We run city bomb disposal teams and repair our own machines in our own workshop.
We need a tracked bomb disposal robot, driven by radio, that handles suspect objects and fires a disruptor at them.

1. Volume: 100 robots a year.
2. Size: it passes a 700 mm door. With its arms down it stands no higher than 950 mm, and it stows within 1,050 mm of length.
3. Mass: 91 kg at most, with disruptor and sight.
4. Handling: it lifts 29 kg (285 N) close in and 10 kg at full reach. It reaches 600 mm ahead of its tracks, picks up from the ground and grips objects 200 mm wide.
5. Disruptor: ours clamps on a 38 mm diameter and weighs up to 3 kg with its sight and laser. The robot must aim it while it holds or uncovers the object.
6. Travel: 6 km/h on the flat, and building stairs up to 35°. On a stair edge, 940 N may bear on one point of the running gear.
7. Energy: 24 V, to suit our supply, and two hours' work on a charge.
8. Weather: IP54.
9. Views: ahead, behind, of the gripper and along the disruptor.
10. Recovery: one tow point takes 1,100 N. With the power dead, the crew can still get at the batteries.
11. Safety: one stop button cuts every drive and brakes the robot. No single failed part may fire the disruptor.
12. Repair: our fitters adjust the running gear and change a track from outside the hull, with hand tools.

The maker is a small machining and sheet-metal shop that assembles by hand. It can carry one moulding tool and no more.

---

## What the jobs load

The arm meets two cases. With 10 kg at full reach, centred 120 mm ahead of the finger pivots, the load hangs 1.37 m from the shoulder: 98 N × 1.37 m = 134 Nm. The arm's own weight adds about 80 Nm (estimate). With 29 kg the claw must hang clear of the tracks, so the wrist stands 0.93 m out: 285 N × 0.93 m = 265 Nm, plus about 60 Nm. The second case sizes the shoulder at 325 Nm.

On 35° stairs a 100 kg machine needs 980 N × sin 35° = 560 N of thrust, or 35 Nm a side at a 125 mm track radius.

## One arm or two, and how they reach

| Choice | Alternative | Why it loses |
|---|---|---|
| Two booms side by side, one for the claw and one for the disruptor | One arm that changes tools | It can't aim while it holds the object |
| Telescoping booms, 370 mm of stroke | An elbow halfway to the wrist | 10 kg at 0.84 m, with the forearm, asks some 125 Nm of the elbow; the telescope needs under 500 N of push |
| Linear actuators on 100 mm cranks | A worm gearbox at the shoulder | 325 Nm is over six times what the wrist's gearbox gives |
| Tracks laid over six driven tyres | Track wheels with one driven sprocket a side | A thrown track strands it; here six driven wheels remain |

The booms hinge at the rear of the deck, 230 mm apart, with the camera mast between them. Drawn in, they lie within the tracks' length, and the claw folds back between them.

## Tracks held tight by air

Each rubber band carries a polyester ply and runs over three 254 mm tyres. It is 31 mm shorter than a loop round the free tyres, so it presses their treads in by 5 mm. The tension is 0.15 MPa × 30 mm × 122 mm = 550 N at 1.5 bar. There is no idler; the pump takes up wear. Ribs in the band mesh with the tyres' knobs, and steel guides straddle the tyres.

Between the wheels an acetal skid stops the band once a stair edge has pushed it up by 44 mm. On the band's outer edge alone, 940 N would make an upright leg of 10 mm yield across the lower pair of screw holes in the skid's bracket, at 292 MPa. That leg is therefore 14 mm thick: 940 N × 117 mm / 751 mm³ = 146 MPa. The level leg, 34 × 10 mm, then bears the most: 940 N × 110 mm / 567 mm³ = 182 MPa, against a yield of 276 for 6061-T6.

A 550 W gearmotor with a brake drives each middle axle by 06B chain, and two more chains reach the end axles. The peak pull is 70 Nm / 32 mm = 2,190 N, a quarter of the chain's breaking load.

## What each axis needs and has

| Axis | Needs | Has |
|---|---|---|
| Drive, each side | 35 Nm on stairs | 30 Nm rated, 70 peak |
| Claw shoulder | 325 Nm level | 2 × 2,500 N × 86 mm = 430 Nm; 345 at full lift, where the load's lever is short |
| Tool shoulder | about 100 Nm | 215 Nm level, 173 at full lift |
| Wrist | 35 Nm, 10 kg held level and centred as above; 46 Nm if it is centred in the pads, 0.43 m out | 50 Nm |
| Claw roll | 10 Nm, 10 kg held 100 mm off axis | 15 Nm |
| Tool tilt | about 16 Nm | 50 Nm |

Wrist, tool tilt and tool pan each have the same self-locking 40:1 worm set. At the wrist, 50 Nm at 10°/s is 8.7 W from a 35 W motor, which leaves room for the worm's losses. The claw's axis lies 67.5 mm beside the gearbox's middle, so 285 N puts 560 N on the nearer shaft bearing, which is little for its size.

## A tube that slides under load

A Tr16×4 screw moves a 38 × 3 mm tube in a 60 mm box boom. At full stroke the pads on the tube's piston are still 162 mm behind the nose guide, centre to centre. With 10 kg out there the pads carry about 750 N and the guide 900 N. At a friction of 0.2 that takes 330 N of the 900 N push. The tube's worst bending is 140 Nm / 2,680 mm³ = 52 MPa, with 29 kg.

## A grip that closes its force in the palm

A screw pulls a bronze rod with 6 kN, and its cross pin swings both fingers. Each pad presses with 3,000 N × 16 mm / 228 mm = 210 N. At a friction of 0.5 the two pads hold about 20 kg, twice the full-reach load; heavier objects go on the hooks in the finger tips. The thrust runs through a needle bearing and a sleeve into the palm, which also carries the finger pivots, so the motor sees torque only.

## Pieces, materials, processes

At 100 a year, cut, bent and machined pieces need no tooling. The one mould goes to the track.

| Pieces | Material | Process and what it asks |
|---|---|---|
| Hull sides, belly, frames, front lid | 5052-H32 | Laser, bend; hull TIG welded; axle seats milled |
| Rim halves | 5052-H32 | Spun, so one plain profile |
| Booms, slide tubes, mast | 6061-T6 | Sawn from drawn section and drilled; slide tubes turned at one end |
| Cheeks, gearbox frames and plates, claw housing | 6061-T6 | Milled; pocket corners take a cutter's radius |
| Fingers, tips, palm | 7075-T6 | Milled |
| Axles, shafts, spindle, grip screw | 42CrMo4 | Turned |
| Roll gears | 42CrMo4 | Hobbed, hardened, bore ground |
| Shoulder bushes, push rod, die blocks | Phosphor bronze | Turned or milled |
| Skids, chain shoes, slide pads, nose guides | Acetal | Milled |
| Track guides | S355 | Laser, bend |
| Tracks | Natural rubber on polyester ply | Pressed in a two-part mould |

Tyres, chains, sprockets, motors, actuators, worm sets, bearings, cameras, radio and batteries are bought.

## Power, stop and firing

Two 12 V, 20 Ah blocks stand forward and the motors aft. Key switch, stop button and processor each drop the contactor and apply the brakes. The firing line passes the stop button, an arming key, a relay worked by the processor and a relay worked only by the radio, which shorts the line at rest.

The processor's relay may close only while the tool points within 40° of dead ahead. Software alone would be a weak guard, so two lugs under the turret disc stop the pan at 39° to either side, against the head of an M8 screw. At the pan's peak, 70 Nm / 56 mm = 1,250 N bear on a lug, which bends it at the disc's rim with 1,250 N × 11 mm / 312 mm³ = 44 MPa.

## Cables that move outside the joints

Arm cables leave by sealed plugs at the rear, follow the booms and reach the wrists in loops of conduit on a flat spar. At each worm gearbox they pass through the hollow shaft. An arm turning with the shaft holds them, so the free loop outside takes the motion.

## Building and mending it

The hull is welded and painted first, then fitted with axle cartridges, motors, chains and electrics. The arm deck closes it with the boom supports already on. Booms, gearboxes, claw, tool and mast follow. Each track is worked over three flat tyres, and the set goes on under three nuts.

For chain slack, the motors slide in slots under threaded bars, and shoes press on the axle chains. Their clamping screws are reached from outside.

## Check against the brief

1. Volume: met; one mould.
2. Size: met. 610 mm wide, 832 mm high with the camera head at its worst tilt, 913 mm long with the claw folded.
3. Mass: **missed**. The tally of pieces is about 101 kg; the second boom is a large share of the excess. Lithium iron phosphate batteries would save some 6 kg, but need another charger, must give the drives' peak current without cutting out, and lighten the nose on stairs; the other 4 kg must come out of arms, running gear and hull together.
4. Handling: 10 kg met, with at worst 46 Nm on a wrist that has 50 rated and 70 at peak. 29 kg met only with the claw hanging and the load on its hooks; held level it would ask about 95 Nm of the wrist. Whether hooks will do for such loads is still to be asked of the teams. Reach is 700 mm ahead of the tracks, and the hanging claw, 444 mm long under a wrist at 350 mm, reaches the floor: met. Gripping 200 mm: **missed**. The tips open 250 mm, but on a 200 mm object each pad leans out by about 26°, near the 27° at which it slips. Pads that swivel on pins would lie flat on it; how pin and swing find room in the slim tips has to be worked out.
5. Disruptor: met, with a 38 mm clamp on a boom of its own and about 16 Nm asked of the tilt's 50, but nothing mechanical keeps the arms apart. From their position sensors the control bars the poses in which they would touch, with the fingers taken as open. It can't see what the claw holds; the operator must keep that clear, which the buyer has yet to agree to.
6. Speed: met, 7.1 km/h at 150 rpm. Stair edge: met, even on the band's outer edge alone, with 182 MPa in the skid's bracket. Stairs: 35 Nm a side, before losses in tracks and chains, is above the motors' rated 30, so torque suffices for short climbs only; how long the motors bear it has to be worked out, and a stronger pair chosen if that is less than a building's stairs take. Also, the robot may rear when stowed and must climb with its booms run out; to be tested. A tilt sensor on the control board stops the tracks at 15° nose up until they are.
7. Energy: 24 V met. The nominal 480 Wh allows at most 240 W on average for two hours, and lead-acid blocks give less at that rate; to be tested.
8. IP54: the hull's lids have gaskets, and its axles and sockets have seals, and the camera yoke's covers and arms, which would leak at bare joints, are bedded on flange sealant; to be tested.
9. Views: met, with six cameras: three look ahead, one behind, one at the gripper and one along the disruptor.
10. Towing: the M8 eye sees 30 MPa. The rear eyes sit 20 mm from the hull side and a bar stiffens the wall at the front ones; the wall is to be tested. Batteries: met; a key winds the booms up off the lid.
11. Stop: the button opens both poles of the contactor, which feed every drive, and applies the brakes: met for the drives. The brakes' torque isn't given; the motors' maker must confirm that it holds 35 Nm a side on 35° stairs. Firing: two relays in series guard against one failed relay, but the commands for both arrive by the same radio, so a radio fault is to be tested. Against such a fault the processor closes its relay only for the shot, on a changing code from the operator's console that the radio can't make up, and that lapses if it comes late. Hard stops hold the tool pan within the firing arc.
12. Repair: the track is met. The chains are missed in part: their screws are worked from outside, but nothing outside moves a motor or presses a shoe down, which takes a hand in the hull. Springs could take up the slack once the screws are loosened; their forces, and their seats at shoes and motors, have to be worked out.

Cost is not worked out. Two more weak spots stay open: the conduits bend tighter than is usual for their size, which calls for a suppler conduit or a higher spar, and some claws will need their roll gears fitted by hand until dowels, not screws alone, place the roll block and motor bulkhead.

Still missing from the model below, and holding up release: swivelling pads, weight saving, chain springs, easier conduit bends, dowels for the roll gears.

design.py (build123d, millimetres) builds the pieces and their assembly, and ends with product, the parts list, where each made piece names the folder of its shop programs. Its other words: bodies: what moves as one, the first standing still; joins: how the copies of a body hold; joints: a tree, each at 0 in the pose drawn; loops: pins that close a linkage; couples: gears, screws, belts and cables; rolls: how it runs on the floor; order: each copy with the way it comes from, and how far; show: about six seconds of the product at work; along: threaded on before the wire is fixed; yearly: how many are made in a year; spec: the ratings, loads, sizes and flows of such a product; drives: what moves each axis; tools: tool points with their payload; harnesses: wires and cables with their ends, holds and runs, cut to length; tolerances: datums, sizes and fits that matter, by piece. Part 1 of 6:

FILE: design.py
"""Six-wheeled, tracked bomb disposal robot with a claw boom, a tool boom and a camera mast. X forward, Y left, Z up."""
import math
from contextlib import contextmanager

from build123d import *


# ---- Running gear
TYRE_R, TYRE_FREE_R, TYRE_W, TYRE_KNOBS, KNOB_GAP, VALVE_Z, VALVE_D = 122, 127, 74, 38, 7, 15, 8
RIBS_PER_CLEAT, RIB_H, RIB_ROOT, RIB_TOP = 3, 3, 6, 4  # inside the band; they mesh with the tyres' knobs
WHEELBASE, TRACK_Y = 309, 264
BAND_T, BAND_W, CLEAT_H, CLEAT_ROOT, CLEAT_TOP, CLEATS = 6, 72, 13, 28, 17, 32
PLY_T, PLY_W, PLY_COVER, PLY_WINDOW = 1.5, 66, 2, 7  # the fabric in the band
AXLE_Z = TYRE_R + BAND_T + CLEAT_H
AXLES_X = (-WHEELBASE, 0, WHEELBASE)
GUIDE_T, GUIDE_W, GUIDE_FLOAT, GUIDE_LEG, RIVET_Y, RIVET_D = 3, 22, 1, 50, 20, 4
GUIDE_HALF = TYRE_W / 2 + GUIDE_FLOAT + GUIDE_T / 2
GUIDE_LINE = [(-GUIDE_HALF, -GUIDE_LEG), (-GUIDE_HALF, GUIDE_T / 2), (GUIDE_HALF, GUIDE_T / 2), (GUIDE_HALF, -GUIDE_LEG)]
RIM_T, RIM_SEAT_R, RIM_R, RIM_DEPTH, HUB_PILOT, WHEEL_PCD = 3, 51, 64, 27, 36, 70
RIM_LINE = [(HUB_PILOT / 2 + 0.2, RIM_T / 2), (RIM_SEAT_R - RIM_T / 2, RIM_T / 2), (RIM_SEAT_R - RIM_T / 2, RIM_DEPTH + RIM_T / 2), (RIM_R, RIM_DEPTH + RIM_T / 2)]
HUB_Y, HUB_L, HUB_FLANGE_D, HUB_FLANGE_T = 232, 42, 86, 10
AXLE_D, COLLAR_D, COLLAR_Y, AXLE_TIP_Y = 20, 26, 214, 297
KEY_W, KEY_SINK, KEYWAY_RISE = 6, 3.5, 2.8  # DIN 6885 6 x 6
SMALL_KEY, SMALL_KEY_L, SMALL_KEY_AT, SMALL_KEY_FLOOR, SMALL_KEYWAY_TOP = 2, 16, 19, 2.8, 5  # DIN 6885 2 x 2 on an 8 mm shaft
CARTRIDGE_L, CARTRIDGE_D, SPIGOT_D, CARTRIDGE_FLANGE_D, CARTRIDGE_FLANGE_T, CARTRIDGE_PCD = 52, 52, 50, 78, 10, 65
AXLE_BEARING, O_RING_CORD, O_RING_SEAT_D, O_RING_SEAT_DEPTH = "32004", 2, 55.4, 1.5  # ISO 355 and ISO 3601
CHAIN_PITCH, SPROCKET_TEETH, SPROCKET_L, TOOTH_W, ROLLER_D, LINK_H = 9.525, 21, 18, 5.3, 6.35, 8.2  # ISO 606 06B
SPROCKET_R = CHAIN_PITCH / 2 / math.sin(math.pi / SPROCKET_TEETH)
DRIVE_SPROCKET_L, HUB_KEY_L = 28, 28  # the motor chain's sprockets carry a whole side's torque
END_STACK, MIDDLE_STACK = 2 * SPROCKET_L, 2 * SPROCKET_L + DRIVE_SPROCKET_L
MOTOR_X, MOTOR_FACE_Y, MOTOR_SHAFT_D, MOTOR_BOLTS = -12.5 * CHAIN_PITCH, 90, 17, (64, 56)
MOTOR_BRACKET_T, MOTOR_BRACKET_L, MOTOR_FOOT_W, MOTOR_FOOT_Y, MOTOR_SLIDE, MOTOR_BED_T = 6, 170, 54, 38, 3, 6
SHOE_X, SHOE_Z, SHOE_SCREW_X = 172, 205, 9
SHOE_W, SHOE_T, SHOE_TRAVEL, CHAIN_DIP, NUT_PLATE_T, NUT_BAR_T = 44, 21, 25, 13, 5, 8  # the dip takes up a new chain's slack, and the travel 1% of wear
SKID_Z, SKID_H, SKID_FOOT, SKID_TOP, SKID_L, SKID_BRACKET_T, SKID_LEG_T = 66, 52, 78, 34, 124, 10, 14  # the upright leg is weakened by its screw holes

# ---- Hull
HULL_X, HULL_Y, FLOOR_Z, NOSE_RISE, SIDE_T, BELLY_T = 390, 176, 70, 60, 6, 4
WALL_TOP, FRAME_T, FOAM_GAP, DECK_T, LID_T = 248, 6, 2, 6, 3
FOAM_T, STOP_RING_D, FLAT_SEAL_T, FLAT_SEAL_GAP, BONDED_SEAL_T, PAD_T, PAD_GAP = 3, 11, 1, 0.8, 1, 6, 4  # foam is squeezed by a third, flat rubber by a fifth
INNER_Y, FLOOR_TOP = HULL_Y - SIDE_T, FLOOR_Z + BELLY_T
LID_Z = WALL_TOP + FRAME_T + FOAM_GAP
DECK_Z = LID_Z + DECK_T
DECK_SPAN, LID_SPAN, LEDGE, HATCH_Y = (-HULL_X, -10), (-8, HULL_X), 22, 150
LID_Y = HULL_Y - 1.5  # lid and deck drop between the rails of a welded hull
COVER_SPAN, COVER_Y, COVER_LAP, COVER_TOP = (-263, -87), 147, 14, DECK_Z + FLAT_SEAL_GAP + DECK_T  # the hatch over the boards
RAIL, RAIL_L, RAIL_CORE, RAIL_CAP_T, RAIL_SCREWS_X = 40, 770, 9, 4, (-330, 0, 330)
RAIL_Z = DECK_Z - RAIL / 2 - 1  # the outer actuator feet overhang the rails
STRIP_X, STRIP_Y, STRIP_L, STRIP_W, STRIP_T = 190, 50, 320, 30, 5
BATTERY, BATTERY_X, BATTERY_FRAME_T, STRAP_T, STRAP_W = (77, 181, 167), 216, 8, 2, 40  # 12 V 20 Ah block
TRAY_RIM, TRAY_T, PILLAR_L, BOBBIN_L, STANDOFF_L, STANDOFF_THREAD = 1, 3, 100, 15, 6, 5
TRAY_Z = FLOOR_TOP + PILLAR_L + BOBBIN_L
BOARD_Z, BOARD_T = TRAY_Z + TRAY_T + STANDOFF_L, 1.6
CONTROL_BOARD, CONTROL_AT, POWER_BOARD, POWER_AT = (140, 260), (sum(COVER_SPAN) / 2, 0), (90, 120), (79, -84)  # under the hatch's opening and the front lid's
STAGE_AT, CONTACTOR_AT, FUSE_AT = (-4, 0), (84, -60), (84, 60)  # all terminals lie under the front lid's opening
RADIO, RADIO_AT, COAX_AT = (70, 90, 24), (-183, -6), (-205, 54)  # the radio hangs under the hatch, which cools it
BAY_X, BAY_Y, BAY_L, BAY_H, BAY_T = 182, 103, 276, 110, 2
LOW_ROW_Z, HIGH_ROW_Z, STOP_Z, TRUNK_SOCKET_Y, HIGH_SOCKET_Y, LOW_SOCKET_Y, KEYS_Y = 152, 182, 224, 124, 92, 60, 22  # the tracks guard the plugs, and the stop button stands clear above them
PANEL_FLAT, PANEL_PLAY = 1.5, 0.2  # D-holes keep sockets, switches and camera upright
REAR_EYE, FRONT_EYE, NOSE_Z, INTERCOM_Y = (150, 225), (108, 152), 205, 70  # y and z
UPRIGHT_Y, UPRIGHT_T, UPRIGHT_SCREWS_Z, UPRIGHT_WINDOW, HANDLE_AT, HANDLE_D = 107, 10, (210, 234), ((-52, 298), (-49, 348)), (-57, 270), 20  # x runs from the rear wall
UPRIGHT_OUTLINE = [(0, 200), (0, 246), (-34, 262, 12), (-34, 370, 12), (-63, 370, 14), (-73, 290, 60), (-73, 200, 20)]
NOSE_BAR_L, NOSE_BAR_W, NOSE_BAR_T, EYE_STUD_L = 264, 30, 3, 20
LAMP_Y, LAMP_Z, LAMP_W, LAMP_H, LAMP_T, LAMP_EAR_T, LAMP_SPIGOT_D = 152, 190, 34, 100, 20, 8, 14

# ---- Booms; x runs from the shoulder axis
SHOULDER_X, SHOULDER_Z, ARM_Y, LIFT_RANGE = -343, 350, 115, (-3, 80)
BOOM, BOOM_WALL, BOOM_TAIL, BOOM_NOSE = 60, 4, -68, 513
BOOM_FIT = BOOM - 2 * BOOM_WALL - 0.4
TUBE_D, TUBE_WALL, TUBE_L, TUBE_HOME, STROKE, CLAW_OUT = 38, 3, 577, 58, 370, 120
TUBE_FIT_R, TUBE_SPIGOT_D, TUBE_SPIGOT_L = TUBE_D / 2 - TUBE_WALL - 0.25, TUBE_D - 0.1, 60
CRANK_R, CRANK_ANGLE, CRANK_T, CHEEK_T, CHEEK_GAP = 100, 30, 10, 10, 2
CRANK_PIN = (CRANK_R * math.cos(math.radians(CRANK_ANGLE)), CRANK_R * math.sin(math.radians(CRANK_ANGLE)))
CRANK_FACE = BOOM / 2 + CRANK_T
CHEEK_Y = CRANK_FACE + CHEEK_GAP + CHEEK_T / 2
CRANK_OUTLINE = [(-30, -23, 10), (112, -23, 6), (103, 66, 15), (72, 66, 15), (30, 23, 20), (-30, 23, 10)]
CHEEK_OUTLINE = [(-44, DECK_Z - SHOULDER_Z), (78, DECK_Z - SHOULDER_Z), (78, -5, 20), (45, 42, 30), (-44, 42, 40)]
OUTER_CHEEK_OUTLINE = [(-76, DECK_Z - SHOULDER_Z, 6), (126, DECK_Z - SHOULDER_Z), (126, -12, 10), (38, 42, 70), (-76, 42, 70)]
BRACE_OUTLINE = [(52, -84, 4), (240, -84, 3), (240, -67, 5), (88, 8, 30), (52, 8, 10)]  # its back lies 3 under the actuator at full lift
BRACE_T, BRACE_BOLT, BRACE_SCREWS, BRACE_TOE_SCREWS, BRACE_WINDOW = 6, (111, -38), [(64, -38), (64, -58)], [(213, -75), (229, -75)], ((146, -42), (178, -58))
CHEEK_SCREWS_X = (-28, 17, 62)
OUTER_CHEEK_SCREWS_X = (-28, 50, 108)
CHEEK_TIE_X, CHEEK_TIE_T, CHEEK_TIE_H, CHEEK_TIE_SCREWS_Z = 38, 10, 50, (10, 25, 40)
TRUNNION_D, TRUNNION_FLANGE_D, TRUNNION_FLANGE_T, TRUNNION_PCD, BUSH_D = 20, 48, 6, 34, 24
FOOT_X, FOOT_EYE, FOOT_BASE, FOOT_HALF, ACTUATOR_OFFSET, EYE_D, ROD_D = -52, 22, 6, 17, 58, 12, 20
PIN_ENDS = {"claw": (ACTUATOR_OFFSET + 17.5, ACTUATOR_OFFSET + 17.5), "tool": (CRANK_FACE, ACTUATOR_OFFSET + 17.5)}  # inboard and outboard
ACTUATOR_RUN, ACTUATOR_RISE = SHOULDER_X + CRANK_PIN[0] - FOOT_X, SHOULDER_Z + CRANK_PIN[1] - DECK_Z - FOOT_EYE
ACTUATOR_L = math.hypot(ACTUATOR_RUN, ACTUATOR_RISE)
ACTUATORS_Y = (-ARM_Y - ACTUATOR_OFFSET, -ARM_Y + ACTUATOR_OFFSET, ARM_Y + ACTUATOR_OFFSET)
FOOT_TAIL, FOOT_TAIL_H, FOOT_TAIL_STEP, FOOT_TAIL_T = -86, 19, -52, 10  # takes the brace's toe
THRUST_X, THRUST_L, THRUST_W, THRUST_SCREW_Y, RETAINER_T, LEAD_D, LEAD, LEAD_END = 28, 22, 34, 9, 3, 16, 4, 472  # Tr16x4
PISTON_L, PISTON_W, PISTON_H, TAIL_L, TAIL_T, SLIDE_PAD_L, PEG_D = 44, 47, 44, 116, 5.5, 40, 12  # the piston's tails pass the thrust block
NOSE_L, NOSE_FLANGE, NOSE_SCREWS_X, NOSE_SCREW_Z = 41, 4, (-9, -22), 20
GEARMOTOR_D, GEARMOTOR_BOLTS, GEARMOTOR_SHAFT, SLIDE_MOTOR_L, WORM_MOTOR_L, SOCKET_FROM_TAIL = 32, 26, 6, 88, 110, 10
SLIDE_MOTOR_PILOT, PLUG_HOLE_D = 24, 16
ROLL_MOTOR_L, ROLL_GEARHEAD_L, ROLL_CAN_D = 112, 44, 25  # gearhead 44, motor 54 and encoder 14
REST_X, REST_H = 150, 36

# ---- Worm gearbox of wrist, tool tilt and tool pan; the origin is on the output axis
BOX_HALF, BOX_PLATE_T, BOX_TOP, BOX_TAIL, TUBE_END_X, TUBE_BOLTS_X = TUBE_D / 2, 6, 62, -161, -46, (-88, -57)
BOX_FACE, BOX_MOUTH, BOX_EAVE = BOX_HALF + BOX_PLATE_T, -104, BOX_HALF + 1
BOX_OUTLINE = [(44, BOX_TOP, 2), (BOX_TAIL, BOX_TOP, 2), (BOX_TAIL, BOX_EAVE, 2), (BOX_MOUTH, BOX_EAVE, 3.5), (BOX_MOUTH, -25, 2), (-50, -25, 20), (-20, -39, 25), (44, -39, 38)]
BOX_SCREWS = [(-155.5, 28), (-155.5, 54), (-33, -22), (38.5, 12)]
WORM_Z, WORM_RATIO, WORM_D, WORM_WHEEL_D, WORM_HALF, BLOCK_T, CHAMBER_H = 40, 40, 20, 60, 22, 15, 34
WORM_MODULE, WORM_WHEEL_W, NEEDLE_CUP, THRUST_RACE = 1.5, 16, (10, 14, 10), (10, 24, 4)  # HK1010, and AXK1024 between two AS washers
WORM_WHEEL_TIP = WORM_WHEEL_D + 3 * WORM_MODULE
WORM_FLOAT = 0.2  # more than the widths between its thrust bearings scatter
BLOCK_SCREW_X, BLOCK_SCREW_Z, BLOCK_DOWEL_X, DOWEL_D = WORM_HALF + 11, 8, WORM_HALF + 5, 5
BOX_SOCKET_X = -WORM_HALF - BLOCK_T - WORM_MOTOR_L + SOCKET_FROM_TAIL
OUTPUT_D, OUTPUT_BORE, OUTPUT_FACE, OUTPUT_FLANGE_D, OUTPUT_FLANGE_T, OUTPUT_PCD, OUTPUT_TAIL, PILOT_L = 20, 10, 35.5, 48, 8, 36, -40, 3
END_FLOAT, WHEEL_HUB_L = 0.1, 32  # spacers take the clamp force of each flanged bearing pair, and leave it this float
OUTPUT_SHOULDER, WHEEL_SPACER_L = BOX_FACE + 1.5 + END_FLOAT / 2, 3.5 + END_FLOAT / 2
CABLE_ARM_T, CABLE_ARM_W, CABLE_ARM_R, CABLE_ARM_H, CABLE_ARM_FLAT = 3, 28, 27, 30, 1
TAIL_FLAT_END = 0.5 - OUTPUT_SHOULDER - WHEEL_SPACER_L
CABLE_ARM_LINE = [(-CABLE_ARM_W / 2, CABLE_ARM_T / 2), (CABLE_ARM_R, CABLE_ARM_T / 2), (CABLE_ARM_R, CABLE_ARM_H + 9)]
WRIST_HOME = TUBE_HOME + TUBE_L - TUBE_END_X
SPAR_T, SPAR_W, SPAR_NOSE, SPAR_KNEE, SPAR_L, SPAR_RISE, SPAR_SCREW_X = 5, 15, -112, -165, 332, 10, -120  # carries the upper run of a boom's cable carrier
SPAR_TIES = (45, 185, 325)  # from the knee
SPAR_SLOPE = Pos(SPAR_KNEE, 0, BOX_TOP + SPAR_T / 2) * Rot(0, SPAR_RISE, 0)
SPAR_LINE = [(SPAR_NOSE, BOX_TOP + SPAR_T / 2), *((p.X, p.Z) for p in (SPAR_SLOPE.position, (SPAR_SLOPE * Pos(-SPAR_L, 0, 0)).position))]
SPLITTER_AT, SPLITTER_SPAN, SPLITTER_W, SPLITTER_SLOPE = (-138, 0, BOX_TOP + SPAR_T), (-24, 6), 14, ((-5, 6), (-7.5, 15))  # from its screw

# ---- Claw; x runs from the wrist axis
CLAW_PITCH, CLAW_FRONT, CLAW_HALF, CLAW_FLOOR, CLAW_COVER_T, CLAW_WALL, CLAW_LOW, CLAW_HIGH = 26, 164, 26, 6, 3, 3, -28, 50
CLAW_ROOM = [(CLAW_FRONT + 20, CLAW_LOW), (CLAW_FRONT + 20, CLAW_HIGH), (-32, CLAW_HIGH, 33), (-32, CLAW_LOW, 28)]
CLAW_OUTLINE = [(CLAW_FRONT, CLAW_LOW - CLAW_WALL), (CLAW_FRONT, CLAW_HIGH + CLAW_WALL), (-35, CLAW_HIGH + CLAW_WALL, 36), (-35, CLAW_LOW - CLAW_WALL, 31)]
ROLL_BLOCK_X, BULKHEAD_X, RING_POST_X, BULKHEAD_T = 130, 100, 21, 8
CORD_X, CORD_D, CORD_GROOVE_W, CORD_GROOVE_DEPTH = 27, 3, 4, 2.3  # seals the roll block in the housing
ROLL_MODULE, ROLL_TEETH, PINION_TEETH, GEAR_X, GEAR_W, BACKLASH = 1, 48, 18, 118, 10, 0.08
ROLL_MOTOR_Z = ROLL_MODULE * (ROLL_TEETH + PINION_TEETH) / 2
GEAR_COVER_T, GEAR_COVER_SCREWS = 2, [(147, 40), (BULKHEAD_X + 4, 14)]
CLAW_SCREWS = GEAR_COVER_SCREWS + [(147, -22), (BULKHEAD_X + 4, -20), (RING_POST_X + 4, 14), (RING_POST_X + 4, -20)]
SPINDLE_D, GRIP_MOTOR_X, GRIP_MOTOR_D, GRIP_MOTOR_L, GRIP_MOTOR_PCD, GRIP_PITCH = 30, 137, 26, 93, 16, 1.25  # gearhead 36 and motor 57
SPINDLE_WALL, THRUST_WASHER_T, GRIP_BEARING_X, GRIP_SCREW_TIP, TANG, TANG_L = 4, 1.5, 150, 184, 4, 5
GRIP_COLLAR_X = GRIP_MOTOR_X + SPINDLE_WALL + THRUST_WASHER_T + END_FLOAT
PUSH_ROD_D, PUSH_ROD_SPAN, PALM_SPIGOT_L, CUP_ROOM, CUP_FLOOR = 16, (-38, 10), 2, 10, 4
PALM_X, PALM_D, PALM_T, PALM_PCD, PALM_HALF, FINGER_X, FINGER_Z, FINGER_T, FINGER_PIN = 171, 54, 5, 44, 9.5, 198, 16, 5, 8
FINGER_SHUT, FINGER_OPEN, CROSS_PIN, FINGER_GAP = 6.5, 23.5, 10, 0.2
DIE, FORK_ROOT, FORK_END = 14, -8.5, -22.5  # bronze die blocks on the cross pin slide in the fingers' forks
CLAW_CAMERA_X, CLAW_CAMERA_SOCKET = 78, -70
FINGER_OUTLINE = [(-17, FORK_END, 3), (-17, 3, 20), (22, 62, 55), (95, 71, 130), (170, 43, 2), (163, 22, 2), (85, 46, 70), (38, 30, 40), (15, -13, 10), (15, FORK_END, 2)]
FINGER_WINDOWS = [((10, 19), (20, 35)), ((32, 45), (42, 49)), ((69, 54), (82, 55)), ((97, 54), (109, 50)), ((123, 46), (132, 43))]
TIP_BACK = [(164, 20, 10), (138, 32, 2), (143, 50, 2), (186, 40, 10), (246, 19, 2)]
HOOK_SPAN, HOOK_H, VEE_H, GRIP_PAD_SPAN, GRIP_PAD_T, GRIP_PAD_SEAT = (176, 184), 17, 14, (210, 246), 3, 2.7  # from the pivots, and from the middle of the shut claw
TIP_SCREWS, FINGER_POST, TIP_W = [(146, 39), (159, 35)], (55, 53), 2 * PALM_HALF + FINGER_T + 3 * FINGER_GAP

# ---- Tool carrier; x runs from the tilt axis
TOOL_TILT, PAN_SWING, PAN_X, PAN_Y, PAN_Z, TURRET_D, TURRET_T = 6, 39, -135, 48, 100, 90, 6
PAN_LUG_ANGLE, PAN_LUG_SPAN, PAN_LUG_W, PAN_LUG_DROP = 52, (32, 58), 12, 7  # they meet a gearbox screw's head at the end of the pan's swing
LINK_BOSS = ARM_Y - OUTPUT_FACE - PAN_Y
TURRET_MOTOR_L, TURRET_MOUTH, TURRET_BOLTS_X, TURRET_SCREWS = 80, -92, (-80, -57), BOX_SCREWS[2:]  # the pan stage, in its gearbox's frame
TURRET_WAIST = WORM_Z - CHAMBER_H / 2
TURRET_OUTLINE = [(44, BOX_TOP, 8), (-42, BOX_TOP, 2), (-42, TURRET_WAIST, 6.5), (TURRET_MOUTH, TURRET_WAIST, 1), (TURRET_MOUTH, -25, 2), *BOX_OUTLINE[-3:]]
TOOL_Z, TOOL_D, CRADLE_SPAN, CRADLE_HALF, CAP_W, CAP_H, CAP_SCREW_Y, CLAMP_GAP = 80, 38, (-44, 26), 31, 24, 25, 25, 1
CAPS_X = (CRADLE_SPAN[0] + CAP_W / 2, CRADLE_SPAN[1] - CAP_W / 2)
SIGHT_PLATE_T, SIGHT_SCREWS_X = 4, (-75, -9)
LASER_Y, LASER_WINDOWS_Z = -38, (32, 50)

# ---- Mast and head; z runs from the floor, and from the pan face in the head
MAST_D, MAST_WALL, MAST_TOP, PAN_FACE_Z, MAST_FOOT_D, MAST_FOOT_H, MAST_FOOT_PCD, MAST_BOLT_Z = 32, 2, 633, 642, 66, 50, 55, 32
MAST_EXIT_Z, MAST_FIT_D = 360, MAST_D - 2 * MAST_WALL - 0.2
SMALL_MOTOR_D, SMALL_MOTOR_PCD, TILT_MOTOR_L, PAN_MOTOR_L = 22, 17, 78, 92  # gearhead 40, motor 26 or 32, sensor 12, and the pan's clutch 8
PAN_HOUSING_SPAN, PAN_SCREW_Z, PAN_MOTOR_Z, PAN_FLANGE_T, PAN_PIN_Z, PAN_PIN_D = (618, 640), 626, 563, 6, 574, 2.5
PAN_STEM_D, PAN_BORE, PAN_STUB_D, PAN_STUB_L, PAN_THREAD_Z, PAN_WINDOW = 10.5, 6.1, 14, 10, 611, (597, 609)
BRACKET_Z, BRACKET_H, CAMERA_CLAMP_Z, CAMERA_CLAMP_H, MAST_CLAMP_HALF, MAST_CLAMP_SCREW_Y, MAST_CLAMP_T = 408, 20, 542, 40, 26, 21, 21
SADDLE_R, SADDLE_EAR, SADDLE_HALF, SADDLE_SCREW_Y, SADDLE_SCREWS_Z = 20, 7, 33, 28, (-12, 12)
ANTENNA_X, ANTENNA_L, CAMERA, CAMERA_SCREWS, REAR_CAMERA_X, REAR_CAMERA_DIP, MAST_CAMERA_X, MAST_CAMERA_Y = 54, 207, 40, 20, 72, 20, 40, 64
YOKE_W, YOKE_HALF, YOKE_BASE_H, YOKE_ARM_T, YOKE_WEB, YOKE_COVER_T, YOKE_SCREW_X, TILT_Z = 40, 32, 50, 15, 5, 2, 16, 120
YOKE_SCREWS_Z, YOKE_COVER_SCREW_Z, YOKE_BOSS_D, YOKE_BOSS_H = (7, 43), 96, 32, 3
YOKE_CABLE_Z, TILT_MOTOR_Z, TILT_PULLEY_D, MOTOR_PULLEY_D, STUB_D = 15, 30, 22.3, 15.9, 8  # T5, 14 and 10 teeth
HEAD_DIP, HEAD_SPAN, HEAD_HALF, HEAD_LOW, HEAD_HIGH, HEAD_WALL, HOOD_T, HOOD_TIP, WINDOW_D = 35, (-60, 42), 30, -29, 27, 6, 2, 64, 36
BEZEL_D, BEZEL_L, BEZEL_PCD = 52, 14, 44

# ---- Standard parts
PITCH = {2: 0.4, 2.5: 0.45, 3: 0.5, 4: 0.7, 5: 0.8, 6: 1, 8: 1.25, 10: 1.5, 12: 1.75, 16: 2}  # ISO 261
CLEAR = {2: 2.4, 2.5: 2.9, 3: 3.4, 4: 4.5, 5: 5.5, 6: 6.6, 8: 9}  # ISO 273
CAP_HEAD = {2: 3.8, 3: 5.5, 4: 7, 5: 8.5, 6: 10, 8: 13}  # ISO 4762
BUTTON_HEAD = {3: 5.7, 4: 7.6, 5: 9.5, 6: 10.5, 8: 14}  # ISO 7380
SEAL_WASHER = {5: 10, 6: 11, 8: 15}
BEARINGS = {"32004": (20, 42, 15), "3001": (12, 28, 12), "F6804": (20, 32, 7), "F6806": (30, 42, 7), "688": (8, 16, 5), "6801": (12, 21, 5)}
BEARING_FLANGE, LEAD_IN, PLAY, PRESS, SEAT_OVER = 1.5, 0.4, 0.05, 0.04, 0.01

X, Y, Z, ORIGIN = Vector(1, 0, 0), Vector(0, 1, 0), Vector(0, 0, 1), (0, 0, 0)


# ---------------------------------------------------------------- Patterns
def grid(xs, ys, zs):
    return [(x, y, z) for x in xs for y in ys for z in zs]


def both(half, middle=0):
    return (middle - half, middle + half)


def polar(r, degrees):
    return (r * math.cos(math.radians(degrees)), r * math.sin(math.radians(degrees)))


def bolt_circle(d, count, axis, level, start=45):
    spots = [polar(d / 2, start + 360 * k / count) for k in range(count)]
    return [{"x": (level, a, b), "y": (a, level, b), "z": (a, b, level)}[axis] for a, b in spots]


def at_z(spots, z):
    return [(p[0], p[1], z) for p in spots]


def at_y(spots, y):
    return [(p[0], y, p[-1]) for p in spots]


def shifted(spots, x=0, y=0, z=0):
    return [(p[0] + x, p[1] + y, p[2] + z) for p in spots]


EDGE_X, EDGE_Y = HULL_X - LEDGE / 2, (HULL_Y + HATCH_Y) / 2 - 1
DECK_SCREWS = grid([-EDGE_X], both(ARM_Y) + both(36), [0]) + grid((-208, -120), both(EDGE_Y), [0]) + grid([DECK_SPAN[1] - LEDGE / 2], (-ARM_Y, 0, ARM_Y), [0])
LID_SCREWS = grid((LID_SPAN[0] + LEDGE / 2, EDGE_X), (-EDGE_Y, 0, EDGE_Y), [0]) + grid([sum(LID_SPAN) / 2], both(EDGE_Y), [0])
COVER_SCREWS = grid((COVER_SPAN[0] + COVER_LAP / 2, COVER_SPAN[1] - COVER_LAP / 2), both(28) + both(84) + both(COVER_Y - COVER_LAP / 2), [0]) + grid([sum(COVER_SPAN) / 2], both(COVER_Y - COVER_LAP / 2), [0])
CHEEK_SCREWS = shifted(grid(CHEEK_SCREWS_X, both(ARM_Y - CHEEK_Y), [LID_Z]) + grid(OUTER_CHEEK_SCREWS_X, both(ARM_Y + CHEEK_Y), [LID_Z]), x=SHOULDER_X)
FOOT_SCREWS = grid(both(24), [-9], [FOOT_BASE])
FEET = [Pos(FOOT_X, y, DECK_Z) * Rot(0, 0, 180 * (y < -ARM_Y)) for y in ACTUATORS_Y]
STRIP_SCREWS = grid(both(STRIP_L / 2 - 20), [0], [STRIP_T])
SKID_WALL_SCREWS, SKID_TOP_SCREWS = grid(both(9), [SKID_LEG_T], (22, 40)), grid([0], (66, 100), [SKID_BRACKET_T])
SHOE_SCREWS = grid(both(SHOE_SCREW_X), [0], [0])
MOTOR_FOOT_Z = FLOOR_TOP + MOTOR_BED_T - AXLE_Z
MOTOR_FOOT_SCREWS = grid(both(24) + both(72), [MOTOR_FOOT_Y], [MOTOR_FOOT_Z])
MOTOR_BRACKET_LINE = [(MOTOR_BRACKET_T / 2, 42), (MOTOR_BRACKET_T / 2, MOTOR_FOOT_Z + MOTOR_BRACKET_T / 2), (MOTOR_FOOT_W, MOTOR_FOOT_Z + MOTOR_BRACKET_T / 2)]
BAY_SCREWS, BAY_LINE = grid(both(100), [13], [0]), [(BAY_T / 2, BAY_H), (BAY_T / 2, BAY_T / 2), (22, BAY_T / 2)]
CONTROL_PILLARS, POWER_PILLARS = grid([-224], both(100), [0]) + grid([-115], both(12), [0]), grid((48, 106), (-95, -14), [0])
PILLARS = CONTROL_PILLARS + POWER_PILLARS
STRAP_SCREWS = grid(both(BATTERY[0] + 15), [0], [BATTERY_FRAME_T + STRAP_T])
STRAP_HALF = [(BATTERY[0] + 24, BATTERY_FRAME_T + STRAP_T / 2), (BATTERY[0] + 3, BATTERY_FRAME_T + STRAP_T / 2), (BATTERY[0] + 3, BATTERY[2] + PAD_GAP + STRAP_T / 2)]
STRAP_LINE = STRAP_HALF + [(-x, z) for x, z in reversed(STRAP_HALF)]
KNEE = BELLY_T / 2 * math.tan(math.radians(22.5))
BELLY_HALF = [(HULL_X - BELLY_T / 2, WALL_TOP), (HULL_X - BELLY_T / 2, FLOOR_Z + NOSE_RISE + KNEE), (HULL_X - NOSE_RISE - KNEE, FLOOR_Z + BELLY_T / 2)]
BELLY_LINE = BELLY_HALF + [(-x, z) for x, z in reversed(BELLY_HALF)]
STAGE_SCREWS, CONTACTOR_SCREWS, FUSE_SCREWS, RADIO_SCREWS = grid(both(28), both(50), [0]), grid([0], both(20), [0]), grid([0], both(15), [0]), grid(both(25), [0], [0])
CONTROL_SCREWS = grid(both(CONTROL_BOARD[0] / 2 - 5), both(CONTROL_BOARD[1] / 2 - 5) + both(28), [0])
POWER_SCREWS = grid(both(POWER_BOARD[0] / 2 - 5), both(POWER_BOARD[1] / 2 - 5), [0])
REAR_SOCKETS = {  # kind, y and z of each outside cable's socket
    "claw trunk": ("Trunk", -TRUNK_SOCKET_Y, LOW_ROW_Z), "claw lift": ("Lift", -HIGH_SOCKET_Y, HIGH_ROW_Z), "tool trunk": ("Trunk", TRUNK_SOCKET_Y, LOW_ROW_Z),
    "tool lift": ("Lift", LOW_SOCKET_Y, LOW_ROW_Z), "firing": ("Firing", HIGH_SOCKET_Y, HIGH_ROW_Z), "mast": ("Trunk", -LOW_SOCKET_Y, LOW_ROW_Z)}
PANEL_UNITS = [  # piece, thread (EN 60423, and 22 mm panel switches), pitch and places on the end walls
    *((f"{kind} socket", m, 1.5, [(-HULL_X, y, z) for its_kind, y, z in REAR_SOCKETS.values() if its_kind == kind]) for kind, m in (("Trunk", 20), ("Lift", 16), ("Firing", 16))),
    ("Key switch", 22, 1, [(-HULL_X, -KEYS_Y, LOW_ROW_Z)]), ("Arming switch", 22, 1, [(-HULL_X, KEYS_Y, LOW_ROW_Z)]),
    ("Charge socket", 16, 1.5, [(-HULL_X, 0, HIGH_ROW_Z)]), ("Stop button", 22, 1, [(-HULL_X, 0, STOP_Z)]),
    ("Nose camera", 20, 1.5, [(HULL_X, 0, NOSE_Z)]), ("Intercom", 20, 1.5, [(HULL_X, INTERCOM_Y, NOSE_Z)]), ("Breather", 20, 1.5, [(HULL_X, -INTERCOM_Y, NOSE_Z)])]
PLUGS, PLUG_RISE = {"Trunk plug": (23, 26, 26, 44), "Lift plug": (17, 12, 21, 40), "Firing plug": (12, 3, 16, 36)}, 30  # coupling thread, poles, across, out from the wall
LAMP_SCREWS = grid(both(LAMP_H / 2 - 7), [0], [LAMP_EAR_T])
HOOD_SCREWS = grid((HEAD_SPAN[0] + 4.5, HEAD_SPAN[1] - 4.5), both(HEAD_HALF - 4.5), [HEAD_HIGH])
CLAW_CAMERA_SCREWS = grid([0], both(20), [0])
TIE_SCREW_X, TIE_BASE, TIE_TAB, TIE_H, BUSH_L, TRUNK_D, CONDUIT_D = 10, 2, 3, 6, 8, 8, 14
CARRIER_BEND_X = 185  # the middle of a cable carrier's bend, with the telescope drawn in
BOOM_TIES_X, BOOM_TIE_Y, LOOP_X, LOOP_Y, SIDE_TIE_Z, LINK_TIE = (45, 180, 315), 18, 440, 8, -19, (-14, 52)
PAN_FEED_TIES = [((-BLOCK_SCREW_X, WORM_Z + BLOCK_SCREW_Z), X, 1), (BOX_SCREWS[-1], Z, -1)]  # under two of the pan gearbox's screws
DECK_TIES, COVER_TIES, BEAM_TIES = grid([-300], both(47), [0]), grid([-200], both(ARM_Y), [0]), grid([-21], (-64, -18, 24), [WALL_TOP])
LEFT_TIES_X, RIGHT_TIES_X, NOSE_TIES_Y, HULL_TIE_Z = (-55, 30, 115, 229, 300), (-55, -120, -230), (105, -35), 228
BATTERY_POST, CONTACTOR_STUDS, FUSE_STUDS = (-23, 76, BATTERY[2] - 14), grid(both(10), both(19), [50]), grid(both(10), both(21), [24])
STAGE_TERMINAL_X, BATTERY_PLUG = 28, (114, 40, 178)
STAGE_STUDS = grid([STAGE_TERMINAL_X], both(48), [36])


# ---------------------------------------------------------------- Sketches and features
def outline(corners):
    """A closed sketch through corners (x, y) or (x, y, radius)."""
    spots, marks = [Vector(*c[:2]) for c in corners], []
    for k, corner in enumerate(corners):
        here = spots[k]
        back, ahead = (spots[k - 1] - here).normalized(), (spots[(k + 1) % len(spots)] - here).normalized()
        if len(corner) > 2 and corner[2]:
            half = math.acos(back.dot(ahead)) / 2
            reach, rise = corner[2] / math.tan(half), corner[2] / math.sin(half) - corner[2]
            marks.append([here + back * reach, here + (back + ahead).normalized() * rise, here + ahead * reach])
        else:
            marks.append([here])
    edges = []
    for before, mark in zip(marks[-1:] + marks, marks):
        if (mark[0] - before[-1]).length > 1e-6:
            edges.append(Edge.make_line(before[-1], mark[0]))
        if len(mark) == 3:
            edges.append(Edge.make_three_point_arc(*mark))
    return Face(Wire(edges))


def rect(across, along, r=0):
    return outline([(across[0], along[0], r), (across[1], along[0], r), (across[1], along[1], r), (across[0], along[1], r)])


def square(size, r=0):
    return rect(both(size / 2), both(size / 2), r)


def disc(d, at=(0, 0)):
    return Face(Wire.make_circle(d / 2, Plane((*at, 0))))


def slot(start, end, width):
    a, b = Vector(*start), Vector(*end)
    along = (b - a).normalized() * width / 2
    across = Z.cross(along)
    return outline([(p.X, p.Y, width / 2) for p in (a - along - across, b + along - across, b + along + across, a - along + across)])


def flatted(d, flat=0.5):
    """The section of a D-shaft."""
    x = d / 2 - flat
    y = math.sqrt(d * d / 4 - x * x)
    return Face(Wire([Edge.make_three_point_arc((x, y), (-d / 2, 0), (x, -y)), Edge.make_line((x, -y), (x, y))]))


def bend_radius(t):
    return t if t < 5 else 1.5 * t


def folded(line, t):
    """The section of a sheet of thickness t bent along its middle line."""
    spots, sides = [Vector(*p) for p in line], {1: [], -1: []}
    ways = [(b - a).normalized() for a, b in zip(spots, spots[1:])]
    for here, before, after in zip(spots, ways[:1] + ways, ways + ways[-1:]):
        bend = before.cross(after).Z
        for hand, corners in sides.items():
            p = here + Z.cross(before + after) * (hand * t / 2 / (1 + before.dot(after)))
            corners.append((p.X, p.Y, 0 if abs(bend) < 1e-6 else bend_radius(t) + t * (bend * hand < 0)))
    return outline(sides[-1] + sides[1][::-1])


def involute_gear(teeth, module=ROLL_MODULE):
    """Spur teeth of 20 degrees; a tooth lies on the first axis."""
    pitch_r = module * teeth / 2
    base, tip, root = pitch_r * math.cos(math.radians(20)), pitch_r + module, pitch_r - 1.25 * module
    roll = lambda r: math.degrees(math.tan(math.acos(base / r)) - math.acos(base / r))
    half = lambda r: 90 / teeth - math.degrees(BACKLASH / 2 / pitch_r) + roll(pitch_r) - roll(max(r, base))
    foot, edges = max(base, root), []
    for k in range(teeth):
        spot = lambda r, hand, step=0: polar(r, 360 * (k + step) / teeth + hand * half(r))
        for hand in (-1, 1):
            edges.append(Edge.make_three_point_arc(spot(foot, hand), spot(pitch_r, hand), spot(tip, hand)))
            if foot > root:
                edges.append(Edge.make_line(spot(root, hand), spot(foot, hand)))
        edges += [Edge.make_line(spot(tip, -1), spot(tip, 1)), Edge.make_line(spot(root, 1), spot(root, -1, 1))]
    return Face(Wire(edges))


def pad(sketch, axis, start, end, mode=Mode.ADD):
    """Extrudes a sketch along x (drawn in y, z), y (drawn in x, z) or z (drawn in x, y)."""
    plane, way = {"x": (Plane.YZ, X), "y": (Plane.XZ, Y), "z": (Plane.XY, Z)}[axis]
    extrude(sketch.moved(Pos(way * start) * plane.location), end - start, dir=way, mode=mode)


def pocket(sketch, axis, start, end):
    pad(sketch, axis, start, end, Mode.SUBTRACT)


def turn(profile, axis="z", mode=Mode.ADD):
    """Revolves a sketch, or corners (radius, height), about an axis."""
    sketch = profile if isinstance(profile, Face) else outline(profile)
    plane, about = {"z": (Plane.XZ, Axis.Z), "y": (Plane.XY, Axis.Y), "x": (Plane.YX, Axis.X)}[axis]
    revolve(sketch.moved(plane.location), about, mode=mode)


def holes(spots, way, d, depth, kind="drill", pitch=None, mouth=None):
    """Holes that enter at spots. Kinds: drill, ream, tap, blind tap (its core runs two pitches deeper); mouth: across a 90 degree countersink."""
    steps = [(mouth / 2, 0), (d / 2, (mouth - d) / 2)] if mouth else [(d / 2, 0)]
    steps.append((d / 2, depth))
    if kind == "blind tap":
        steps += [((d - pitch) / 2, depth), ((d - pitch) / 2, depth + 2 * pitch)]
    cutter = Solid.revolve(outline([(0, 0), *steps, (0, steps[-1][1])]).moved(Plane.XZ.location), 360, Axis.Z)
    add([cutter.moved(Plane(spot, z_dir=way).location) for spot in spots], mode=Mode.SUBTRACT)


def clearance(spots, way, m, depth):
    holes(spots, way, CLEAR[m], depth)


def tapped(spots, way, m, depth, pitch=None):
    holes(spots, way, m, depth, "tap", pitch or PITCH[m])


def tapped_blind(spots, way, m, depth):
    holes(spots, way, m, depth, "blind tap", PITCH[m])


def reamed(spots, way, d, depth):
    holes(spots, way, d, depth, "ream", mouth=d + 2 * LEAD_IN)


def dowelled(spots, way, depth):
    reamed(spots, way, DOWEL_D, depth)  # ISO 2338, H7


def output_dowels(axis, level):
    return bolt_circle(OUTPUT_PCD, 2, axis, level, 0)


def lead(r, z, dr, dz):
    """The two ends of a lead-in chamfer at the corner (r, z): first on the face, then on the round."""
    return [(r + dr * LEAD_IN, z), (r, z + dz * LEAD_IN)]


def bearing_seat(kind):
    """Diameter and depth of a housing bore, N7."""
    _, outside, width = BEARINGS[kind]
    return outside - (0.02 if outside > 18 else 0.01), width


def hexagon(across_flats):
    return outline([polar(across_flats / math.sqrt(3), 60 * k) for k in range(6)])


def keyed_bore(d, start, end):
    pocket(disc(d), "z", start, end)
    pocket(rect((0, d / 2 + KEYWAY_RISE), both(KEY_W / 2)), "z", start, end)


# ---------------------------------------------------------------- Hull
def make_hull_side():
    nose = [(HULL_X, WALL_TOP, 0), (HULL_X, FLOOR_Z + NOSE_RISE, 2 * BELLY_T), (HULL_X - NOSE_RISE, FLOOR_Z, 2 * BELLY_T)]
    with BuildPart() as side:
        pad(outline(nose + [(-x, z, r) for x, z, r in reversed(nose)]), "y", 0, SIDE_T)
        holes(grid(AXLES_X, [SIDE_T], [AXLE_Z]), -Y, O_RING_SEAT_D, O_RING_SEAT_DEPTH, "ream")
        holes(grid(AXLES_X, [0], [AXLE_Z]), Y, SPIGOT_D, SIDE_T, "ream")
        for x in AXLES_X:
            tapped(shifted(bolt_circle(CARTRIDGE_PCD, 4, "y", 0), x=x, z=AXLE_Z), Y, 6, SIDE_T)
        for x in both(WHEELBASE / 2):
            tapped(shifted(at_y(SKID_WALL_SCREWS, 0), x=x, z=SKID_Z + SKID_H), Y, 5, SIDE_T)
        for x in both(SHOE_X):
            clearance(shifted(SHOE_SCREWS, x=x, z=SHOE_Z), Y, 6, SIDE_T)
        tapped(grid(RAIL_SCREWS_X, [0], [RAIL_Z]), Y, 6, SIDE_T)
    return side.part


def make_belly():
    with BuildPart() as belly:
        pad(folded(BELLY_LINE, BELLY_T), "y", -INNER_Y, INNER_Y)
        for piece, m, _, spots in PANEL_UNITS:
            opening = disc(m + PANEL_PLAY) if piece == "Breather" else Rot(0, 0, 90) * flatted(m + PANEL_PLAY, PANEL_FLAT)
            for x, y, z in spots:
                pocket(Pos(y, z) * opening, "x", *both(BELLY_T, x))
        holes(grid([HULL_X], both(LAMP_Y), [LAMP_Z]), -X, LAMP_SPIGOT_D + 0.5, BELLY_T)
        tapped(grid([HULL_X], both(LAMP_Y), [LAMP_Z + up for up, _, _ in LAMP_SCREWS]), -X, 5, BELLY_T)
        for hand, (eye_y, eye_z) in ((-1, REAR_EYE), (1, FRONT_EYE)):
            clearance(grid([hand * HULL_X], both(eye_y), [eye_z]), X * -hand, 8, BELLY_T)
            clearance([(MOTOR_X + x, hand * (MOTOR_FACE_Y + y), FLOOR_Z) for x, y, _ in MOTOR_FOOT_SCREWS], Z, 8, BELLY_T)
            clearance([(BAY_X + x, hand * (BAY_Y + y), FLOOR_Z) for x, y, _ in BAY_SCREWS], Z, 5, BELLY_T)
        clearance(grid([-HULL_X], both(UPRIGHT_Y), UPRIGHT_SCREWS_Z), X, 5, BELLY_T)
        units = PILLARS + shifted(STAGE_SCREWS, *STAGE_AT) + shifted(CONTACTOR_SCREWS, *CONTACTOR_AT) + shifted(FUSE_SCREWS, *FUSE_AT)
        clearance(at_z(units, FLOOR_Z), Z, 5, BELLY_T)
    return belly.part


def make_nose_bar():
    """Spreads the pull of the front tow eyes."""
    with BuildPart() as bar:
        pad(rect(both(NOSE_BAR_L / 2), both(NOSE_BAR_W / 2), 3), "x", 0, NOSE_BAR_T)
        clearance(grid([0], both(FRONT_EYE[0]), [0]), X, 8, NOSE_BAR_T)
    return bar.part


def make_rear_upright():
    """Carries the handle, and takes a knock from behind before the boom's tail, the plugs and their cables do."""
    with BuildPart() as upright:
        pad(outline(UPRIGHT_OUTLINE), "y", *both(UPRIGHT_T / 2))
        pocket(slot(*UPRIGHT_WINDOW, 14), "y", *both(UPRIGHT_T / 2))
        clearance(at_y([HANDLE_AT], -UPRIGHT_T / 2), Y, 8, UPRIGHT_T)
        tapped_blind(grid([0], [0], UPRIGHT_SCREWS_Z), -X, 5, 13)
    return upright.part


def make_rear_handle():
    length = 2 * UPRIGHT_Y - UPRIGHT_T
    with BuildPart() as handle:
        pad(disc(HANDLE_D), "z", 0, length)
        tapped_blind([ORIGIN], Z, 8, 14)
        tapped_blind([(0, 0, length)], -Z, 8, 14)
    return handle.part


def hatch(span):
    return rect((span[0] + LEDGE, span[1] - LEDGE), both(HATCH_Y), 8)


def make_deck_frame():
    with BuildPart() as frame:
        pad(rect(both(HULL_X), both(HULL_Y), 2), "z", 0, FRAME_T)
        for span in (DECK_SPAN, LID_SPAN):
            pocket(hatch(span), "z", 0, FRAME_T)
        tapped(DECK_SCREWS, Z, 6, FRAME_T)
        tapped(LID_SCREWS, Z, 5, FRAME_T)
    return frame.part


def gasket(span, screws):
    with BuildPart() as seal:
        pad(rect(span, both(LID_Y), 2), "z", 0, FOAM_T)
        pocket(hatch(span), "z", 0, FOAM_T)
        holes(screws, Z, STOP_RING_D - 0.4, FOAM_T)  # keep the stop rings captive
    return seal.part


def make_deck_gasket():
    return gasket(DECK_SPAN, DECK_SCREWS)


def make_lid_gasket():
    return gasket(LID_SPAN, LID_SCREWS)

def make_arm_deck():
    with BuildPart() as deck:
        pad(rect(DECK_SPAN, both(LID_Y), 2), "z", 0, DECK_T)
        clearance(DECK_SCREWS, Z, 6, DECK_T)
        holes(at_z(CHEEK_SCREWS, 0), Z, CLEAR[6], DECK_T, mouth=2.24 * 6)  # ISO 10642
        tapped(at_z([tuple((foot * Pos(spot)).position) for foot in FEET for spot in FOOT_SCREWS], 0), Z, 6, DECK_T)
        tapped(shifted(bolt_circle(MAST_FOOT_PCD, 4, "z", 0), x=SHOULDER_X), Z, 5, DECK_T)
        tapped(shifted(DECK_TIES, TIE_SCREW_X), Z, 4, DECK_T)
        pocket(board_opening(), "z", 0, DECK_T)
        tapped(COVER_SCREWS, Z, 5, DECK_T)
    return deck.part


def board_opening():
    return rect((COVER_SPAN[0] + COVER_LAP, COVER_SPAN[1] - COVER_LAP), both(COVER_Y - COVER_LAP), 8)


def make_board_hatch():
    with BuildPart() as cover:
        pad(rect(COVER_SPAN, both(COVER_Y), 6), "z", 0, DECK_T)
        clearance(COVER_SCREWS, Z, 5, DECK_T)
        tapped(shifted(COVER_TIES, TIE_SCREW_X), Z, 4, DECK_T)
        tapped([(*COAX_AT, 0)], Z, 10, DECK_T, 1)
        clearance(shifted(RADIO_SCREWS, *RADIO_AT), Z, 5, DECK_T)
    return cover.part


def make_hatch_gasket():
    with BuildPart() as seal:
        pad(rect(COVER_SPAN, both(COVER_Y), 6), "z", 0, FLAT_SEAL_T)
        pocket(board_opening(), "z", 0, FLAT_SEAL_T)
        clearance(COVER_SCREWS, Z, 5, FLAT_SEAL_T)
    return seal.part


def make_front_lid():
    with BuildPart() as lid:
        pad(rect(LID_SPAN, both(LID_Y), 2), "z", 0, LID_T)
        clearance(LID_SCREWS, Z, 5, LID_T)
        for y in both(STRIP_Y):
            clearance(at_z(shifted(STRIP_SCREWS, STRIP_X, y), 0), Z, 5, LID_T)
        tapped(grid([REST_X], both(ARM_Y), [0]), Z, 6, LID_T)
    return lid.part


def rail_corners():
    """40 x 40 profile with four 8 mm T-slots."""
    half = [(4, 20), (4, 17.5), (10, 17.5), (10, 13), (5.5, 8)]
    face = [(20, 18), (18, 20)] + half + [(-a, b) for a, b in reversed(half)]
    return [tuple(Vector(*p).rotate(Axis.Z, 90 * k))[:2] for k in range(4) for p in face]


RAIL_VOIDS = [[(a * y, b * z) for y, z in ((11.8, 11.8), (18, 11.8), (18, 17), (17, 18), (11.8, 18))] for a in (-1, 1) for b in (-1, 1)] + [[polar(RAIL_CORE / 2, 15 * k) for k in range(24)]]


def make_rail():
    with BuildPart() as rail:
        pad(outline(rail_corners()), "x", *both(RAIL_L / 2))
        for void in RAIL_VOIDS:
            pocket(outline(void), "x", *both(RAIL_L / 2))
        for hand in (-1, 1):
            holes(grid(RAIL_SCREWS_X, [hand * RAIL / 2], [0]), Y * -hand, 11, 2.5)
        clearance(grid(RAIL_SCREWS_X, [8], [0]), -Y, 6, 16)
    return rail.part


def make_deck_strip():
    with BuildPart() as strip:
        pad(rect(both(STRIP_L / 2), both(STRIP_W / 2)), "z", 0, STRIP_T)
        clearance(STRIP_SCREWS, -Z, 5, STRIP_T)
    return strip.part


def make_skid():
    """Bears the track between two wheels on the edge of a stair."""
    half = [(SKID_FOOT / 2 + 2, -SKID_H, 1), (SKID_FOOT / 2 + 2, 3 - SKID_H, 0.5), (SKID_FOOT / 2 - 3, 4 - SKID_H, 8.5), (SKID_TOP / 2, 0, 4)]
    with BuildPart() as skid:
        pad(outline(half + [(-x, z, r) for x, z, r in reversed(half)]), "y", SKID_L - BAND_W, SKID_L)
        pocket(slot((-13, -34), (13, -34), 22), "y", SKID_L - BAND_W, SKID_L - 8)
        tapped_blind(at_z(SKID_TOP_SCREWS, 0), -Z, 5, 17)
    return skid.part


def make_skid_bracket():
    with BuildPart() as bracket:
        pad(outline([(0, 0), (110, 0, 1), (110, SKID_BRACKET_T, 1), (SKID_LEG_T, SKID_BRACKET_T, 6.5), (SKID_LEG_T, 48, 1), (0, 48)]), "x", *both(SKID_TOP / 2))
        clearance(SKID_WALL_SCREWS, -Y, 5, SKID_LEG_T)
        clearance(SKID_TOP_SCREWS, -Z, 5, SKID_BRACKET_T)
    return bracket.part


def round_batteries(gap):
    return rect(both(BATTERY[0] + gap), both(BATTERY[1] / 2 + gap), 2 + gap)


def make_battery_frame():
    with BuildPart() as frame:
        pad(rect(both(BATTERY[0] + 26), both(BATTERY[1] / 2 + 10), 4), "z", 0, BATTERY_FRAME_T)
        pocket(round_batteries(FOAM_GAP), "z", 0, BATTERY_FRAME_T)
        tapped(at_z(STRAP_SCREWS, 0), Z, 5, BATTERY_FRAME_T)
    return frame.part


def make_battery_strap():
    with BuildPart() as strap:
        pad(folded(STRAP_LINE, STRAP_T), "y", *both(STRAP_W / 2))
        clearance(STRAP_SCREWS, -Z, 5, STRAP_T)
    return strap.part


def make_battery_pad():
    with BuildPart() as cushion:
        pad(rect(both(BATTERY[0] - 2), both(STRAP_W / 2), 2), "z", 0, PAD_T)
    return cushion.part


def make_bay_wall():
    with BuildPart() as wall:
        pad(folded(BAY_LINE, BAY_T), "x", *both(BAY_L / 2))
        clearance(BAY_SCREWS, Z, 5, BAY_T)
    return wall.part


def under_board(size, at):
    return rect(*(both(length / 2 + TRAY_RIM, middle) for length, middle in zip(size, at)), 6)


def make_tray():  # lifts out through the hatch
    with BuildPart() as tray:
        pad(under_board(CONTROL_BOARD, CONTROL_AT), "z", 0, TRAY_T)
        clearance(CONTROL_PILLARS, Z, 5, TRAY_T)
        tapped(shifted(CONTROL_SCREWS, *CONTROL_AT), Z, 3, TRAY_T)
    return tray.part


def make_power_tray():
    (rear, outer, _), (front, inner, _) = POWER_PILLARS[0], POWER_PILLARS[-1]
    with BuildPart() as tray:
        pad(under_board(POWER_BOARD, POWER_AT), "z", 0, TRAY_T)
        for x in (rear, front):
            pad(slot((x, outer), (x, inner), 15), "z", 0, TRAY_T)
        clearance(POWER_PILLARS, Z, 5, TRAY_T)
        tapped(shifted(POWER_SCREWS, *POWER_AT), Z, 3, TRAY_T)
    return tray.part


def make_pillar():
    with BuildPart() as pillar:
        pad(disc(12), "z", 0, PILLAR_L)
        tapped_blind([ORIGIN], Z, 5, 10)
        tapped_blind([(0, 0, PILLAR_L)], -Z, 5, 10)
    return pillar.part


def bare_board(size, screws):
    with BuildPart() as board:
        pad(rect(both(size[0] / 2), both(size[1] / 2)), "z", 0, BOARD_T)
        holes(screws, Z, 3.2, BOARD_T)
    return board.part


def make_control_board():
    return bare_board(CONTROL_BOARD, CONTROL_SCREWS)


def make_power_board():
    return bare_board(POWER_BOARD, POWER_SCREWS)


# ---------------------------------------------------------------- Running gear; z of the round pieces points outboard
def make_motor_bed():
    """Doubles the floor under a motor, and takes the chain's pull to the hull side."""
    with BuildPart() as bed:
        pad(rect(both(MOTOR_BRACKET_L / 2 + 10), (-6, INNER_Y - MOTOR_FACE_Y), 3), "z", 0, MOTOR_BED_T)
        clearance(at_z(MOTOR_FOOT_SCREWS, 0), Z, 8, MOTOR_BED_T)
    return bed.part


def make_motor_bracket():
    """Its web spreads to a long foot, which lies under the chain."""
    half = [(MOTOR_BRACKET_L / 2, MOTOR_FOOT_Z, 0), (MOTOR_BRACKET_L / 2, MOTOR_FOOT_Z + 36, 10), (42, MOTOR_BRACKET_LINE[0][1], 10)]
    with BuildPart() as bracket:
        pad(folded(MOTOR_BRACKET_LINE, MOTOR_BRACKET_T), "x", *both(MOTOR_BRACKET_L / 2))
        pad(outline(half + [(-x, z, r) for x, z, r in reversed(half)]), "y", 0, MOTOR_FOOT_W, Mode.INTERSECT)
        holes([ORIGIN], Y, 30.4, MOTOR_BRACKET_T)
        clearance(grid(both(MOTOR_BOLTS[0] / 2), [0], both(MOTOR_BOLTS[1] / 2)), Y, 6, MOTOR_BRACKET_T)
        for x, y, z in MOTOR_FOOT_SCREWS:  # the slots set the chain's tension
            pocket(slot((x - MOTOR_SLIDE, y), (x + MOTOR_SLIDE, y), CLEAR[8]), "z", z, z + MOTOR_BRACKET_T)
    return bracket.part


def make_motor_nut_bar():  # lets the motor be slackened and set from below
    with BuildPart() as bar:
        pad(rect(both(MOTOR_BRACKET_L / 2 - MOTOR_SLIDE), both(10, MOTOR_FOOT_Y)), "z", 0, NUT_BAR_T)
        tapped(at_z(MOTOR_FOOT_SCREWS, 0), Z, 8, NUT_BAR_T)
    return bar.part


def make_chain_shoe():  # slides down its slots onto the upper strand
    foot, top = AXLE_Z + SPROCKET_R - CHAIN_DIP + LINK_H / 2 + 3 * PLAY - SHOE_Z, SHOE_TRAVEL + 7
    with BuildPart() as shoe:
        pad(outline([(-SHOE_W / 2, foot, SHOE_W / 2), (SHOE_W / 2, foot, SHOE_W / 2), (SHOE_W / 2, top, 4), (-SHOE_W / 2, top, 4)]), "y", -SHOE_T, 0)
        for x in both(SHOE_SCREW_X):
            pocket(slot((x, 0), (x, SHOE_TRAVEL), 7.2), "y", -SHOE_T, 0)
    return shoe.part


def make_shoe_nut_plate():
    with BuildPart() as plate:
        pad(rect(both(SHOE_W / 2 - 2), both(10)), "y", -NUT_PLATE_T, 0)
        tapped(SHOE_SCREWS, -Y, 6, NUT_PLATE_T)
    return plate.part


def make_cartridge():  # two greased taper roller bearings back to back and a DIN 3760 seal
    seat, width, spigot = bearing_seat(AXLE_BEARING)[0] / 2, BEARINGS[AXLE_BEARING][2], (SPIGOT_D - 3 * PLAY) / 2
    outer_seat, face, flange = COLLAR_Y - INNER_Y - width, SIDE_T, SIDE_T + CARTRIDGE_FLANGE_T
    with BuildPart() as cartridge:
        turn([*lead(seat, 0, 1, 1)[::-1], *lead(spigot, 0, -1, 1), (spigot, face), (CARTRIDGE_FLANGE_D / 2, face), (CARTRIDGE_FLANGE_D / 2, flange),
              (CARTRIDGE_D / 2, flange), *lead(CARTRIDGE_D / 2, CARTRIDGE_L, -1, -1)[::-1], *lead(seat, CARTRIDGE_L, 1, -1),
              (seat, outer_seat), (seat - 2.5, outer_seat), (seat - 2.5, width), (seat, width)])
        clearance(bolt_circle(CARTRIDGE_PCD, 4, "z", face), Z, 6, flange - face)
    return cartridge.part


def axle_keyways(stack):
    """The ends of the hub's keyway, and of the sprockets', which is open at the axle's end and runs out under the bearing."""
    return [both(HUB_KEY_L / 2, HUB_Y + HUB_L / 2), (INNER_Y - stack - KEY_W, INNER_Y + KEY_W / 2)]


def axle(stack):
    r, start, shoulder = AXLE_D / 2, INNER_Y - stack + 0.5, HUB_Y + HUB_L - 1
    with BuildPart() as shaft:
        turn([(0, start), *lead(r, start, -1, 1), (r, COLLAR_Y), *lead(COLLAR_D / 2, COLLAR_Y, -1, 1), (COLLAR_D / 2, HUB_Y), (r, HUB_Y),
              *lead(r, shoulder, -1, -1)[::-1], (8, shoulder), (8, AXLE_TIP_Y - 1.5), (6.5, AXLE_TIP_Y), (0, AXLE_TIP_Y)])
        tapped_blind([(0, 0, start)], Z, 8, 16)
        for ends in axle_keyways(stack):
            pocket(rect(both(KEY_W / 2), ends, KEY_W / 2), "x", r - KEY_SINK, r)
    return shaft.part


def make_end_axle():
    return axle(END_STACK)


def make_middle_axle():
    return axle(MIDDLE_STACK)


def sleeve(outside, bore, length):
    with BuildPart() as ring:
        turn([(bore / 2, 0), (outside / 2, 0), *lead(outside / 2, length, -1, -1)[::-1], (bore / 2, length)])
    return ring.part
